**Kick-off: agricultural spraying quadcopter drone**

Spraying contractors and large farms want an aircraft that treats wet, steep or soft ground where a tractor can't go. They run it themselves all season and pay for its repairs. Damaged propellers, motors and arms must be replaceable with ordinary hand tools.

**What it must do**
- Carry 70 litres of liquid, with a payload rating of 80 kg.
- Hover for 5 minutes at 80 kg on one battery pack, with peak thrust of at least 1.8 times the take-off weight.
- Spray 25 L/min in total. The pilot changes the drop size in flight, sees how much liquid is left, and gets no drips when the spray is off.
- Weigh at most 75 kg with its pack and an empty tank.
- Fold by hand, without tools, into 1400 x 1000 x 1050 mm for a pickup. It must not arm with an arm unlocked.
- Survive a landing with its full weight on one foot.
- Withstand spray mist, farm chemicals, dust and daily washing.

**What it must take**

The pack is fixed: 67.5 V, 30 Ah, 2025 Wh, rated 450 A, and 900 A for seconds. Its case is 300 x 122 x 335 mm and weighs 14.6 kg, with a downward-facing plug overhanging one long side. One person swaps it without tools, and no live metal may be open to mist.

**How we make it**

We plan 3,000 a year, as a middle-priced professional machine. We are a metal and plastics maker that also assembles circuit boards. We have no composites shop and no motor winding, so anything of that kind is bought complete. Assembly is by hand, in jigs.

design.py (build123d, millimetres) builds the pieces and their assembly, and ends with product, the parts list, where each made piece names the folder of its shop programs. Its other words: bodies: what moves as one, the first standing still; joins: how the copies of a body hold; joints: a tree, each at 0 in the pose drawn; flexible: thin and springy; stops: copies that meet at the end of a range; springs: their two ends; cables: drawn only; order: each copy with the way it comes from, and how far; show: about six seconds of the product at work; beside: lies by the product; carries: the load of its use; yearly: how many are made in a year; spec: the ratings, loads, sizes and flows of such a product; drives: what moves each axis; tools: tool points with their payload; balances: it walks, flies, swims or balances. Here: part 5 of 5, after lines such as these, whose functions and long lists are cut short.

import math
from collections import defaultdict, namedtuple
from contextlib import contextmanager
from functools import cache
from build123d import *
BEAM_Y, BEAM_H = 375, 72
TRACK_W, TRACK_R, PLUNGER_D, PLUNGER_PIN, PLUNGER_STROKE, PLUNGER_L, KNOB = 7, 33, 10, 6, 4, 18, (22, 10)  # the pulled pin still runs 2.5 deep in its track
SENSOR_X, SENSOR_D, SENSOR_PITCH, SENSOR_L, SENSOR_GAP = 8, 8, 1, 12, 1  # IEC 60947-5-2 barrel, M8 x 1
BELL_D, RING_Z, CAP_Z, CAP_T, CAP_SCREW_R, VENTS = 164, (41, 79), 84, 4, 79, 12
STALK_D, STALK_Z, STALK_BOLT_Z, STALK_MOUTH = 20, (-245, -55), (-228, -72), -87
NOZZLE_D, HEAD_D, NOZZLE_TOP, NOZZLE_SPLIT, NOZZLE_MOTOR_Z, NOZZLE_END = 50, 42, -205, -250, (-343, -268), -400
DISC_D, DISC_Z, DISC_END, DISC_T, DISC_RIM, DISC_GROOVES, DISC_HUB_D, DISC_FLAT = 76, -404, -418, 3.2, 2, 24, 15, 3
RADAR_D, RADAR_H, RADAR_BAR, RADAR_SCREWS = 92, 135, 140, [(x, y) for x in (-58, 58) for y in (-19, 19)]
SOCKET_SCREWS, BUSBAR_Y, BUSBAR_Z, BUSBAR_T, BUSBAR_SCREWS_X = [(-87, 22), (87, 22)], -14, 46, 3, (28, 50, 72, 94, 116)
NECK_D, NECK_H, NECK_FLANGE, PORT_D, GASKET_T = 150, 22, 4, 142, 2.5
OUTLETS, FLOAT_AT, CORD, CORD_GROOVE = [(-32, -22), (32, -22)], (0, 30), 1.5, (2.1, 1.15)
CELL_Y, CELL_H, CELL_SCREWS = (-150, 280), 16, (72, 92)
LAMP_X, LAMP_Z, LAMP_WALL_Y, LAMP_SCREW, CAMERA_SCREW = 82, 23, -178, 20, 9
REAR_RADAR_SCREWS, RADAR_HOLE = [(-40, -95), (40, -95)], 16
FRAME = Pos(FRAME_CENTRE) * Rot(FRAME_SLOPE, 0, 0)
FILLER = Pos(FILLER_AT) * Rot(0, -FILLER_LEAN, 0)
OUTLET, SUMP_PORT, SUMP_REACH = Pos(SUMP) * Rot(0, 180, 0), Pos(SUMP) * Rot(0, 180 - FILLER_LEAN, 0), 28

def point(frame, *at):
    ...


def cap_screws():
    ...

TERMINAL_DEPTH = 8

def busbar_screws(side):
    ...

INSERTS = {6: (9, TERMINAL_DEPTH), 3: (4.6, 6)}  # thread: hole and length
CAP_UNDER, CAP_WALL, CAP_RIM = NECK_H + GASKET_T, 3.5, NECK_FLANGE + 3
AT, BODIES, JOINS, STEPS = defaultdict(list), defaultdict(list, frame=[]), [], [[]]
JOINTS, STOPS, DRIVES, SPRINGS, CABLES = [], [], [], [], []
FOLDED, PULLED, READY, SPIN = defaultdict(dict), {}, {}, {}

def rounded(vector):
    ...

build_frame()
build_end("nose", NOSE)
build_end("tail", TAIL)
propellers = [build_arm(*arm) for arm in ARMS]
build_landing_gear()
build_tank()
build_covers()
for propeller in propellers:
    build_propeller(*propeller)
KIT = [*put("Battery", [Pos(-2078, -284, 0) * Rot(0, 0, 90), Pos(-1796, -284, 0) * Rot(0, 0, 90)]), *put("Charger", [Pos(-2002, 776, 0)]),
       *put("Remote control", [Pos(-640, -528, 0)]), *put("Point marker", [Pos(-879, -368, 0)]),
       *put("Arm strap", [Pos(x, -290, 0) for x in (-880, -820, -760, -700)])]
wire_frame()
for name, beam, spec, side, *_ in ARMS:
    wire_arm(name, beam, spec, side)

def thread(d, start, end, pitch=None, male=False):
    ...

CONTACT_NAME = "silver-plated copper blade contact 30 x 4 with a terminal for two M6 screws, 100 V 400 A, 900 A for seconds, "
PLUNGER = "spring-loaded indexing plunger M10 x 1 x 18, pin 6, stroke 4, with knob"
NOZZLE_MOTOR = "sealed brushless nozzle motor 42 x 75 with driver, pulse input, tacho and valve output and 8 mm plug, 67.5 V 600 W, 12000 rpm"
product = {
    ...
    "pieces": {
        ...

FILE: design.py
        "Right side beam": {"folder": "right_side_beam", "material": "aluminium 6063-T6", "finish": "#1c1c1e paint"},
        "Motor mount": {"folder": "motor_mount", "material": "aluminium 6063-T6", "finish": "#1c1c1e paint"},
        "Controller saddle": {"folder": "controller_saddle", "material": "aluminium 6063-T6", "finish": "#1c1c1e paint"},
        "Radar clamp": {"folder": "radar_clamp", "material": "aluminium 6063-T6", "finish": "#1c1c1e paint"},
        "Left landing frame": {"folder": "left_landing_frame", "material": "aluminium 6061-T6", "finish": "#1c1c1e paint"},
        "Right landing frame": {"folder": "right_landing_frame", "material": "aluminium 6061-T6", "finish": "#1c1c1e paint"},
        "Front cross tube": {"folder": "front_cross_tube", "material": "aluminium 6061-T6", "finish": "#1c1c1e paint"},
        "Rear cross tube": {"folder": "rear_cross_tube", "material": "aluminium 6061-T6", "finish": "#1c1c1e paint"},
        "Toe step": {"folder": "toe_step", "material": "aluminium 5052-H32", "finish": "#1c1c1e paint"},
        "Nose deck": {"folder": "nose_deck", "material": "aluminium 5052-H32", "finish": "#1c1c1e paint"},
        "Tail deck": {"folder": "tail_deck", "material": "aluminium 5052-H32", "finish": "#1c1c1e paint"},
        "Battery cradle": {"folder": "battery_cradle", "material": "aluminium 5052-H32", "finish": "#1c1c1e paint"},
        "Cradle gusset": {"folder": "cradle_gusset", "material": "aluminium 5052-H32", "finish": "#1c1c1e paint"},
        "Controller base": {"folder": "controller_base", "material": "aluminium 5052-H32", "finish": "#1c1c1e paint"},
        "Controller case": {"folder": "controller_case", "material": "aluminium A380", "finish": "#8e9092 paint"},
        "Rotor cap": {"folder": "rotor_cap", "material": "aluminium 6061-T6", "finish": "#b0b2b4 paint"},
        "Propeller hub": {"folder": "propeller_hub", "material": "aluminium 7075-T6", "finish": "#98999b paint"},
        "Blade clamp": {"folder": "blade_clamp", "material": "aluminium 7075-T6", "finish": "#98999b paint"},
        "Rotor shaft": {"folder": "rotor_shaft", "material": "stainless steel 303", "finish": "stainless steel"},
        "Inner spacer": {"folder": "inner_spacer", "material": "stainless steel 303", "finish": "stainless steel"},
        "Outer spacer": {"folder": "outer_spacer", "material": "stainless steel 303", "finish": "stainless steel"},
        "Shaft washer": {"folder": "shaft_washer", "material": "stainless steel 303", "finish": "stainless steel"},
        "Blade sleeve": {"folder": "blade_sleeve", "material": "stainless steel 303", "finish": "stainless steel"},
        "Controller strap": {"folder": "controller_strap", "material": "stainless steel 304", "finish": "#1c1c1e paint"},
        "Busbar": {"folder": "busbar", "material": "copper", "finish": "tin"},
        "Battery guide": {"folder": "battery_guide", "material": "acetal (POM)", "finish": "#1e1e20 plastic"},
        "Nozzle head": {"folder": "nozzle_head", "material": "acetal (POM)", "finish": "#1e1e20 plastic"},
        "Feed cup": {"folder": "feed_cup", "material": "acetal (POM)", "finish": "#1e1e20 plastic"},
        "Spray disc": {"folder": "spray_disc", "material": "acetal (POM)", "finish": "#1e1e20 plastic"},
        "Front arm clip": {"folder": "front_arm_clip", "material": "TPU", "finish": "#1e1e20 plastic"},
        "Rear arm clip": {"folder": "rear_arm_clip", "material": "TPU", "finish": "#1e1e20 plastic"},
        "Tee half": {"folder": "tee_half", "material": "PA6-GF30", "finish": "#1e1e20 plastic"},
        "Lead cover": {"folder": "lead_cover", "material": "PA6-GF30", "finish": "#1e1e20 plastic"},
        "Lead clamp": {"folder": "lead_clamp", "material": "PA6-GF30", "finish": "#1e1e20 plastic"},
        "Motor guard": {"folder": "motor_guard", "material": "PP", "finish": "#2a2a2c plastic"},
        "Battery pad": {"folder": "battery_pad", "material": "rubber EPDM", "finish": "black rubber"},
        "Foot pad": {"folder": "foot_pad", "material": "rubber EPDM", "finish": "black rubber"},
        "Cap gasket": {"folder": "cap_gasket", "material": "foam", "finish": "black foam"},
        "Vent filter": {"bought": "self-adhesive vent membrane 80 x 18 on a polyester backing, IP67", "material": "PET", "finish": "#1e1e20 plastic", "grams": 1},
        "Controller seal": {"bought": "silicone O-ring 163 x 2, Shore 50 A", "material": "silicone", "finish": "red rubber", "grams": 2},
        "Well seal": {"folder": "well_seal", "material": "foam", "finish": "black foam"},
        "Plug seal": {"bought": "die-cut closed-cell EPDM sponge seal 87 x 11 x 4, with holes for two blades and four pins", "material": "rubber EPDM", "finish": "black rubber", "grams": 1},
        "Terminal cover": {"folder": "terminal_cover", "material": "PC V0", "finish": "clear"},
        "Hood": {"folder": "hood", "material": "ASA", "finish": "#ff8a3c plastic"},
        "Tail cover": {"folder": "tail_cover", "material": "ASA", "finish": "#ff8a3c plastic"},
        "Nose tray": {"folder": "nose_tray", "material": "ASA", "finish": "#4a4e54 plastic"},
        "Tail tray": {"folder": "tail_tray", "material": "ASA", "finish": "#4a4e54 plastic"},
        "Tank": {"folder": "tank", "material": "HDPE", "finish": "#ececec plastic"},
        "Tank lug": {"folder": "tank_lug", "material": "HDPE", "finish": "#1e1e20 plastic"},
        "Tank saddle": {"folder": "tank_saddle", "material": "aluminium 6061-T6", "finish": "#1c1c1e paint"},
        "Tank neck": {"folder": "tank_neck", "material": "HDPE", "finish": "#ececec plastic"},
        "Filler cap": {"folder": "filler_cap", "material": "PP", "finish": "#2e2e30 plastic"},
        "Outlet cap": {"folder": "outlet_cap", "material": "PP", "finish": "#2e2e30 plastic"},
        "Controller board": {"folder": "controller_board", "material": "FR4", "finish": "green"},
        "Hub board": {"folder": "hub_board", "material": "FR4", "finish": "green"},
        "Weighing board": {"folder": "weighing_board", "material": "FR4", "finish": "green"},
        "Front left arm tube": {"bought": "carbon fibre tube 50 x 45 x 830, drilled left-hand", "grams": 481, "material": "carbon fibre", "finish": "#161618 plastic"},
        "Front right arm tube": {"bought": "carbon fibre tube 50 x 45 x 830, drilled right-hand", "grams": 481, "material": "carbon fibre", "finish": "#161618 plastic"},
        "Rear left arm tube": {"bought": "carbon fibre tube 50 x 45 x 808, drilled left-hand", "grams": 467, "material": "carbon fibre", "finish": "#161618 plastic"},
        "Rear right arm tube": {"bought": "carbon fibre tube 50 x 45 x 808, drilled right-hand", "grams": 467, "material": "carbon fibre", "finish": "#161618 plastic"},
        "CCW blade": {"bought": "folding propeller blade 62 x 20 inch, CCW", "material": "carbon fibre", "finish": "#4c4c4e plastic", "grams": 360},
        "CW blade": {"bought": "folding propeller blade 62 x 20 inch, CW", "material": "carbon fibre", "finish": "#4c4c4e plastic", "grams": 360},
        "Stator": {"bought": "frameless brushless outrunner motor 140 x 34, 46 rpm/V, 67.5 V 4650 W, sensorless", "material": "steel", "finish": "copper", "grams": 1900},
        "Magnet ring": {"bought": "frameless brushless outrunner motor 140 x 34, 46 rpm/V, 67.5 V 4650 W, sensorless", "material": "steel", "finish": "#9c9ea0 paint", "grams": 1150, "threads": [thread(3, (x, y, RING_Z[1]), (x, y, RING_Z[1] - 9)) for x, y in cap_screws()]},
        "Stator key": {"bought": "parallel key DIN 6885 A, 4 x 4 x 20", "material": "stainless steel 316", "finish": "stainless steel", "grams": 2.4},
        "Bearing outer ring": {"bought": "BEARING 6004"},
        "Bearing inner ring": {"bought": "BEARING 6004"},
        "Bearing circlip": {"bought": "circlip DIN 472 42 x 1.75", "material": "spring steel", "finish": "blackened steel", "grams": 6, "flexible": True},
        "Hinge clip": {"bought": "DIN6799 9", "material": "stainless spring steel 301"},
        "Hinge bush": {"bought": "flanged bronze bush 12 x 14 x 16", "material": "phosphor bronze", "finish": "bronze", "grams": 7},
        "Blade washer": {"bought": "PTFE thrust washer 16 x 40 x 1", "material": "PTFE", "finish": "white plastic", "grams": 2},
        "Blade spring": {"bought": "disc spring DIN 2093 C 31.5 x 16.3 x 0.8, free height 1.85", "material": "stainless spring steel 301", "finish": "stainless steel", "grams": 3.6},
        "Blade shim": {"bought": "shim washer 16 x 32 x 1", "material": "stainless steel 304", "finish": "stainless steel", "grams": 4.7},
        "Gap filler": {"bought": "two-part liquid gap filler, 3.5 W/mK, 10 kV/mm", "material": "silicone", "finish": "grey rubber", "grams": 3},
        "Phase socket": {"bought": "sealed bulkhead socket for a 6 mm bullet, 120 A, 240 A for seconds, insulated, for a 9 mm hole", "material": "PA6", "finish": "#1e1e20 plastic", "grams": 4},
        "Phase plug": {"bought": "6 mm bullet plug with sealing boot, 120 A, 240 A for seconds", "material": "brass C360", "finish": "black rubber", "grams": 4},
        "Supply connector": {"bought": "insulated 8 mm bullet connector with solder tail, 150 A, 300 A for seconds", "material": "brass C360", "finish": "gold", "grams": 9},
        "Controller grommet": {"bought": "slit oval rubber grommet 44 x 22 x 11, for five cables", "material": "rubber EPDM", "finish": "black rubber", "grams": 10},
        "Deck grommet": {"bought": "rubber grommet 15 x 18, for a 3 mm wall", "material": "rubber EPDM", "finish": "black rubber", "grams": 1},
        "Web grommet": {"bought": "rubber grommet 39 x 42 with a slit membrane, for a 3 mm wall", "material": "rubber EPDM", "finish": "black rubber", "grams": 3},
        "Wear band": {"bought": "heat-shrink sleeve 50 x 90", "material": "HDPE", "finish": "#3a3a3c plastic", "grams": 3},
        "Lock sensor, thread lock": {"bought": "all-metal two-wire inductive sensor M8 x 1, 12 long, with plug, range 2 mm, 12 V", "material": "stainless steel 304", "finish": "stainless steel", "grams": 5, "threads": [thread(SENSOR_D, (0, 0, 0), (0, 0, -SENSOR_L), SENSOR_PITCH, True)]},
        "Nozzle motor": {"bought": NOZZLE_MOTOR, "material": "stainless steel 316", "finish": "stainless steel", "grams": 340},
        "Nozzle rotor": {"bought": NOZZLE_MOTOR, "material": "stainless steel 316", "finish": "stainless steel", "grams": 110, "threads": [thread(4, (0, 0, DISC_END + 0.2), (0, 0, DISC_END + 10))]},
        "Nozzle valve": {"bought": "anti-drip solenoid valve with spout and hose nut, 24 V 5 W", "material": "PP", "finish": "#1e1e20 plastic", "grams": 120, "threads": [thread(4, (HEAD_D / 2, 0, STALK_BOLT_Z[0]), (HEAD_D / 2 + 11, 0, STALK_BOLT_Z[0]))]},
        "Pump": {"bought": "magnetic impeller pump with brushless motor and driver, 67.5 V 170 W, 20 L/min", "material": "PP", "finish": "#1e1e20 plastic", "grams": 520},
        "Pump impeller": {"bought": "magnetic impeller pump with brushless motor and driver, 67.5 V 170 W, 20 L/min", "material": "PP", "finish": "#1e1e20 plastic", "grams": 60},
        "Flow meter": {"bought": "two-channel electromagnetic flow meter, 12 V", "material": "PP", "finish": "#1e1e20 plastic", "grams": 210},
        "Load cell": {"bought": "bending beam load cell 50 kg", "material": "aluminium", "finish": "#1c1c1e paint", "grams": 95, "threads": [thread(8, (0, 0, CELL_H), (0, 0, 0))]},
        "Strainer": {"bought": "strainer basket 138, 50 mesh", "material": "PP", "finish": "white plastic", "grams": 45},
        "Outlet elbow": {"bought": "stainless bulkhead elbow M16 x 1.5 with 14 mm barb and hose nut", "material": "stainless steel 316", "finish": "stainless steel", "grams": 75, "threads": [thread(16, (0, 0, 0), (0, 0, -12), 1.5, True)]},
        "Level float": {"bought": "float level switch M10 with plug, 12 V", "material": "PP", "finish": "white plastic", "grams": 20, "threads": [thread(10, (0, 0, 0), (0, 0, 14), 1.5, True)]},
        "Battery": {"bought": "plug-in lithium battery 18S 67.5 V 30 Ah 2025 Wh, 450 A, 900 A for seconds, with protection board, pre-charge switch, isolated CAN, fuse, thermistor and power button", "material": "PC", "finish": "#7c7e80 plastic", "grams": 14600},
        "Battery socket": {"folder": "battery_socket", "material": "PA6-GF30 V0", "finish": "#1e1e20 plastic"},
        "Socket base": {"folder": "socket_base", "material": "PC V0", "finish": "#1e1e20 plastic"},
        "Bolt spring": {"folder": "bolt_spring", "material": "stainless steel 304", "finish": "stainless steel"},
        "Signal block": {"bought": "four-pin signal plug with lead, 2 mm pins at 4 mm, 100 V 10 A", "material": "PA6-GF30 V0", "finish": "#1e1e20 plastic", "grams": 4},
        "Bolt keeper": {"bought": "heavy washer DIN 7349, 4.3 x 12 x 1.6", "material": "stainless steel 304", "finish": "stainless steel", "grams": 1.2},
        "Keeper screw": {"bought": "TAPPING 3.5x13", "material": "stainless steel 304"},
        "Socket contact": {"bought": CONTACT_NAME + "right-hand", "material": "copper", "finish": "silver", "grams": 115, "threads": [thread(6, (x, y, BUSBAR_Z), (x, y, BUSBAR_Z - TERMINAL_DEPTH)) for x, y in busbar_screws(1)[:2]]},
        "Minus contact": {"bought": CONTACT_NAME + "left-hand", "material": "copper", "finish": "silver", "grams": 115, "threads": [thread(6, (x, y, BUSBAR_Z), (x, y, BUSBAR_Z - TERMINAL_DEPTH)) for x, y in busbar_screws(-1)[:2]]},
        "Socket insert": {"bought": "knurled heat-set insert M6 x 8, for a 9 mm hole", "material": "brass C360", "finish": "brass", "grams": 2.4, "threads": [thread(6, (0, 0, 0), (0, 0, -INSERTS[6][1]))]},
        "Cover insert": {"bought": "knurled heat-set insert M3 x 6, for a 4.6 mm hole", "material": "brass C360", "finish": "brass", "grams": 0.5, "threads": [thread(3, (0, 0, 0), (0, 0, -INSERTS[3][1]))]},
        "Battery bolt": {"folder": "battery_bolt", "material": "stainless steel 304", "finish": "stainless steel"},
        "Flight controller": {"bought": "IP67 flight controller with two IMUs, RTK receivers, barometers and radio, 15 W, with separate inputs for 20 to 80 V and 12 V, CAN, and four serial motor ports", "material": "aluminium", "finish": "aluminium", "grams": 420},
        "Lamp": {"bought": "sealed LED lamp 67.5 V 75 W with driver, fins and thermal cut-back", "material": "aluminium", "finish": "#1c1c1e paint", "grams": 150, "threads": [thread(3, (x, 0, 0), (x, 0, 8)) for x in (-LAMP_SCREW, LAMP_SCREW)]},
        "Camera": {"bought": "wide-angle camera 1920 x 1080, 12 V 3 W", "material": "aluminium", "finish": "#4a4e54 paint", "grams": 45, "threads": [thread(3, (x, 0, 0), (x, 0, 8)) for x in (-CAMERA_SCREW, CAMERA_SCREW)]},
        "Nose radar": {"bought": "obstacle and terrain radar, 12 V 12 W", "material": "ASA", "finish": "#2c2c2e plastic", "grams": 620, "threads": [thread(4, (x, y, -0.5), (x, y, -12.5)) for x, y in RADAR_SCREWS]},
        "Rear radar": {"bought": "rear obstacle radar, 12 V 4 W", "material": "ASA", "finish": "#1e1e20 plastic", "grams": 180, "threads": [thread(4, (x, 0, 0), (x, 0, -10)) for x, _ in REAR_RADAR_SCREWS]},
        "RTK antenna": {"bought": "helical RTK antenna, M12 stud", "material": "ASA", "finish": "#1e1e20 plastic", "grams": 45, "threads": [thread(12, (0, 0, 0), (0, 0, -12), 1.75, True)]},
        "Whip base": {"bought": "2.4 GHz whip antenna with friction hinge and tube clip", "material": "ASA", "finish": "#1e1e20 plastic", "grams": 25},
        "Whip": {"bought": "2.4 GHz whip antenna with friction hinge and tube clip", "material": "ASA", "finish": "#1e1e20 plastic", "grams": 15},
        "Cover pillar": {"bought": "hexagon spacer M4 x 72, tapped both ends", "material": "aluminium", "finish": "aluminium", "grams": 6, "threads": [thread(4, (0, 0, 0), (0, 0, BEAM_H))]},
        "Board standoff": {"bought": "STANDOFF M3x10"},
        "Charger": {"bought": "battery charger 9000 W", "material": "steel", "finish": "#2a2a2c paint", "grams": 17600},
        "Remote control": {"bought": "remote control with 6 inch screen and motor stop", "material": "PC-ABS", "finish": "#55565e plastic", "grams": 1200},
        "Point marker": {"bought": "RTK point marker", "material": "ASA", "finish": "#3c3c3e plastic", "grams": 200},
        "Arm strap": {"bought": "webbing strap 20 x 800 with hand-closed cam buckle", "material": "PET", "finish": "#1e1e20 plastic", "grams": 50},
        "Root screw": {"bought": "ISO4762 M6x20 10.9 zinc flake with locking patch", "material": "alloy steel 42CrMo4", "finish": "zinc steel"},
        "Stop screw, thread lock": {"bought": "ISO7380 M6x8", "material": "stainless steel 304"},
        "Load cell screw": {"bought": "ISO4762 M5x16 with locking patch", "material": "stainless steel 304"},
        "Socket screw": {"bought": "ISO4762 M4x12 with locking patch", "material": "stainless steel 304"},
        "Terminal screw": {"bought": "ISO4762 M6x14 with locking patch", "material": "stainless steel 304"},
        "Terminal washer": {"bought": "conical spring washer DIN 6796, 6.4 x 14 x 1.5, free height 2", "material": "stainless spring steel 301", "finish": "stainless steel", "grams": 1.4},
        "Radar screw": {"bought": "ISO4762 M4x14 with locking patch", "material": "stainless steel 304"},
        "Leg socket screw": {"bought": "ISO4762 M5x14 with locking patch", "material": "stainless steel 304"},
        "Leg bolt": {"bought": "ISO4762 M6x45", "material": "stainless steel 304"},
        "Hub screw": {"bought": "ISO4762 M5x20 with locking patch", "material": "stainless steel 304"},
        "Motor screw, thread lock": {"bought": "ISO4762 M6x14", "material": "stainless steel 304"},
        "Stalk screw": {"bought": "ISO4762 M5x18 with locking patch", "material": "stainless steel 304"},
        "Stalk bolt": {"bought": "ISO4762 M4x35", "material": "stainless steel 304"},
        "Valve screw": {"bought": "ISO4762 M4x45 with locking patch", "material": "stainless steel 304"},
        "Tube bolt": {"bought": "ISO7380 M5x10 with locking patch", "material": "stainless steel 304"},
        "Clamp screw": {"bought": "ISO4762 M5x20 with locking patch", "material": "stainless steel 304"},
        "Controller screw": {"bought": "ISO4762 M4x16 with locking patch", "material": "stainless steel 304"},
        "Strap screw": {"bought": "ISO4762 M4x10 with locking patch", "material": "stainless steel 304"},
        "Pivot screw, thread lock": {"bought": "ISO4762 M8x35 10.9 zinc flake", "material": "alloy steel 42CrMo4", "finish": "zinc steel"},
        "Lug screw": {"bought": "ISO4762 M8x25 with locking patch", "material": "stainless steel 304"},
        "Lamp screw": {"bought": "ISO4762 M3x8 with locking patch", "material": "stainless steel 304"},
        "Lamp washer": {"bought": "NYLON M3"},
        "Unit screw, thread lock": {"bought": "ISO4762 M3x6", "material": "stainless steel 304"},
        "Beam screw": {"bought": "ISO7380 M5x12 with locking patch", "material": "stainless steel 304"},
        "Guide screw": {"bought": "ISO7380 M4x12", "material": "stainless steel 304"},
        "Cradle screw, thread lock": {"bought": "ISO7380 M5x10", "material": "stainless steel 304"},
        "Board screw": {"bought": "ISO7380 M3x6 with locking patch", "material": "stainless steel 304"},
        "Deck screw, thread lock": {"bought": "ISO7380 M5x12", "material": "stainless steel 304"},
        "Tray screw": {"bought": "ISO7380 M3x6 with locking patch", "material": "stainless steel 304"},
        "Pillar screw": {"bought": "ISO7380 M4x12 with locking patch", "material": "stainless steel 304"},
        "Cap screw": {"bought": "ISO7380 M3x16 with locking patch", "material": "stainless steel 304"},
        "Shaft screw, thread lock": {"bought": "ISO7380 M6x16", "material": "stainless steel 304"},
        "Nozzle screw": {"bought": "ISO7380 M3x10", "material": "stainless steel 304"},
        "Clip screw": {"bought": "ISO7380 M4x12 with locking patch", "material": "stainless steel 304"},
        "Cover screw": {"bought": "ISO7380 M4x8 with locking patch", "material": "stainless steel 304"},
        "Locating screw, thread lock": {"bought": "ISO4026 M5x20", "material": "stainless steel 304"},
        "Nozzle set screw": {"bought": "ISO4026 M4x4 with locking patch", "material": "stainless steel 304"},
        "Disc screw": {"bought": "ISO7380 M4x10 with locking patch", "material": "stainless steel 316"},
        "Disc washer": {"bought": "large washer DIN 9021, 4.3 x 12 x 1", "material": "stainless steel 316", "finish": "stainless steel", "grams": 0.8},
        "M4 lock nut": {"bought": "ISO10511 M4", "material": "stainless steel 304"},
        "Leg nut": {"bought": "ISO7040 M6", "material": "stainless steel 304"},
        "Antenna nut": {"bought": "ISO4035 M12", "material": "stainless steel 316"},
        "Elbow nut": {"bought": "ISO4035 M16x1.5", "material": "stainless steel 316"},
        "Float nut": {"bought": "ISO4035 M10", "material": "stainless steel 316"},
        "Tee screw": {"bought": "TAPPING 4.2x16", "material": "stainless steel 304"},
        "Collar plunger": {"bought": PLUNGER, "material": "stainless steel 304", "finish": "blackened steel", "grams": 9, "threads": [thread(PLUNGER_D, (0, 0, 0), (0, 0, -PLUNGER_L), 1, True)]},
        "Collar plunger pin": {"bought": PLUNGER, "material": "stainless steel 420", "finish": "#1e1e20 plastic", "grams": 11},
        "Slot grommet": {"bought": "oval rubber grommet 58 x 28, for a 2 mm wall", "grams": 2, "material": "rubber EPDM", "finish": "black rubber"},
        "Stalk grommet": {"bought": "rubber grommet 9 x 11, for a 2 mm wall", "grams": 1, "material": "rubber EPDM", "finish": "black rubber"},
        "Cable liner": {"bought": "rubber cable sleeve 17.6 x 19.2 x 36", "grams": 2, "material": "rubber EPDM", "finish": "black rubber"},
        "Root grommet": {"bought": "slit rubber grommet 26 x 10, for cables of 8, 8, 5 and 3", "grams": 5, "material": "rubber EPDM", "finish": "black rubber"},
        "Breather": {"bought": "umbrella valve 22, for a 4 mm hole in a 3.5 mm wall, opening at 0.5 kPa", "material": "rubber FKM", "finish": "black rubber", "grams": 1},
        "Elbow seal": {"bought": "ORING 17x1.5", "material": "rubber FKM"},
        "Float seal": {"bought": "ORING 11x1.5", "material": "rubber FKM"},
        "Lug sleeve": {"bought": "spacer sleeve 12 x 8.4 x 6.5", "material": "stainless steel 304", "finish": "stainless steel", "grams": 3.4},
        "Lug bush": {"bought": "rubber bush 12 x 18 x 6, Shore 40 A", "material": "rubber EPDM", "finish": "black rubber", "grams": 1},
        "Cable lug": {"bought": "crimped ring terminal 16 mm2, M6, with adhesive-lined sleeve", "material": "copper", "finish": "tin", "grams": 6},
        "Supply lug": {"bought": "crimped ring terminal 2.5 mm2, M6, with adhesive-lined sleeve", "material": "copper", "finish": "tin", "grams": 2},
        "Supply fuse": {"bought": "sand-filled fuse 10 x 38, 30 A, breaking 10 kA at 450 V DC, with M6 tab and crimp, in an adhesive-lined sleeve", "material": "copper", "finish": "black rubber", "grams": 15},
        "Terminal gel": {"bought": "two-part polyurethane potting gel, re-enterable, 20 kV/mm", "material": "polyurethane", "finish": "clear", "grams": 100},
        "Beam tie": {"bought": "cable tie 8 x 250 with an eye for a 12 mm hose", "material": "PA6", "finish": "#1e1e20 plastic", "grams": 3, "flexible": True},
        "Arm tie": {"bought": "cable tie 8 x 200 with an eye for a 12 mm hose", "material": "PA6", "finish": "#1e1e20 plastic", "grams": 3, "flexible": True},
        "Lug washer": {"bought": "large washer DIN 9021, 8.4 x 24 x 2", "material": "stainless steel 304", "finish": "stainless steel", "grams": 6},
    },
    "bodies": dict(BODIES),
    "joins": JOINS,
    "joints": JOINTS,
    "stops": STOPS,
    "springs": SPRINGS,
    "drives": DRIVES,
    # Rails: the pack gives 67.5 V (75.6 V full) through its own fuse and pre-charge switch, worked by its button, to the two busbars, which lie in gel. At full load a hover takes
    #   4 x 4700 W at the shafts / 0.88 + 600 W = 22 kW = 326 A (355 A at 62 V), and peak thrust 890 A at most for seconds; the socket is rated 400 A, the pack 450 A.
    #   Spraying starts with 70 kg aboard at most, where the two nozzle motors' 1200 W leave it at 21 kW.
    #   Busbars: 16 mm2 pairs to the four speed controllers (79 A each in hover, limited to 220 A for seconds); by a 30 A fuse on the busbar, a 2.5 mm2 pair to the hub board (8 A, 10 A at 54 V).
    #   Hub board: 67.5 V to the flight controller by a 1 A fuse of its own; behind a 15 A fuse to pumps (5 A each), lamps (2 A each) and the converter (2 A).
    #   The converter gives 12 V 3.3 A, of which 1.8 are used, by a resettable fuse each to nose radar, flow meter, trunk and the flight controller's second input; 3.3 V logic on each board.
    # Motors: three phase leads from their speed controllers (106 A, 231 A for seconds), sensorless, no brake. Nozzle motors: 67.5 V (15 A fuse), speed pulse and tacho from the rear controllers; each switches its own valve.
    # Commands: each speed controller has a serial line of its own from the flight controller, through optocouplers, so that no signal wire shares the motors' return.
    # Pumps and lamps: hub board outputs. Flow meter and the socket's seat pin: hub board inputs. Load cells and float: weighing board inputs. Lock sensors: each on its own arm's speed controller.
    # CAN, for accessories only: flight controller to hub board, on to battery and nose radar, and by the trunk to weighing board and rear radar. Antennas and camera: flight controller.
    "cables": CABLES,
    "order": STEPS[0],
    "tools": [{"on": "Tank-1", "at": rounded(point(FRAME, 0, 60, -80)), "payload_kg": 80}],
    "balances": True,
    "beside": KIT,
    "show": [
        {"move": SPIN, "seconds": 2.5, "steady": True},
        {"move": PULLED, "seconds": 0.3},
        {"move": {joint: SPIN.get(joint, 0) + angle for joint, angle in READY.items()}, "seconds": 1},
        {"move": FOLDED["front"], "seconds": 1.2},
        {"move": FOLDED["rear"], "seconds": 1.2},
    ],
    "carries": [{"on": ["Tank-1"], "newtons": 800}],
    "spec": {
        "grams": 68000,  # the kit beside it adds 48 kg
        "volts": 67.5, "watts": 22000, "run_hours": 0.085, "use": "aircraft, outdoor, wet",
        "flows": [{"of": "water", "bar": 0.05, "bore": 10, "in": rounded(point(FRAME * FILLER, 0, 0, NECK_H - 6)), "out": rounded(point(FRAME * OUTLET, x, y - 36, CAP_UNDER + CAP_WALL + 13))} for x, y in OUTLETS],
    },
}
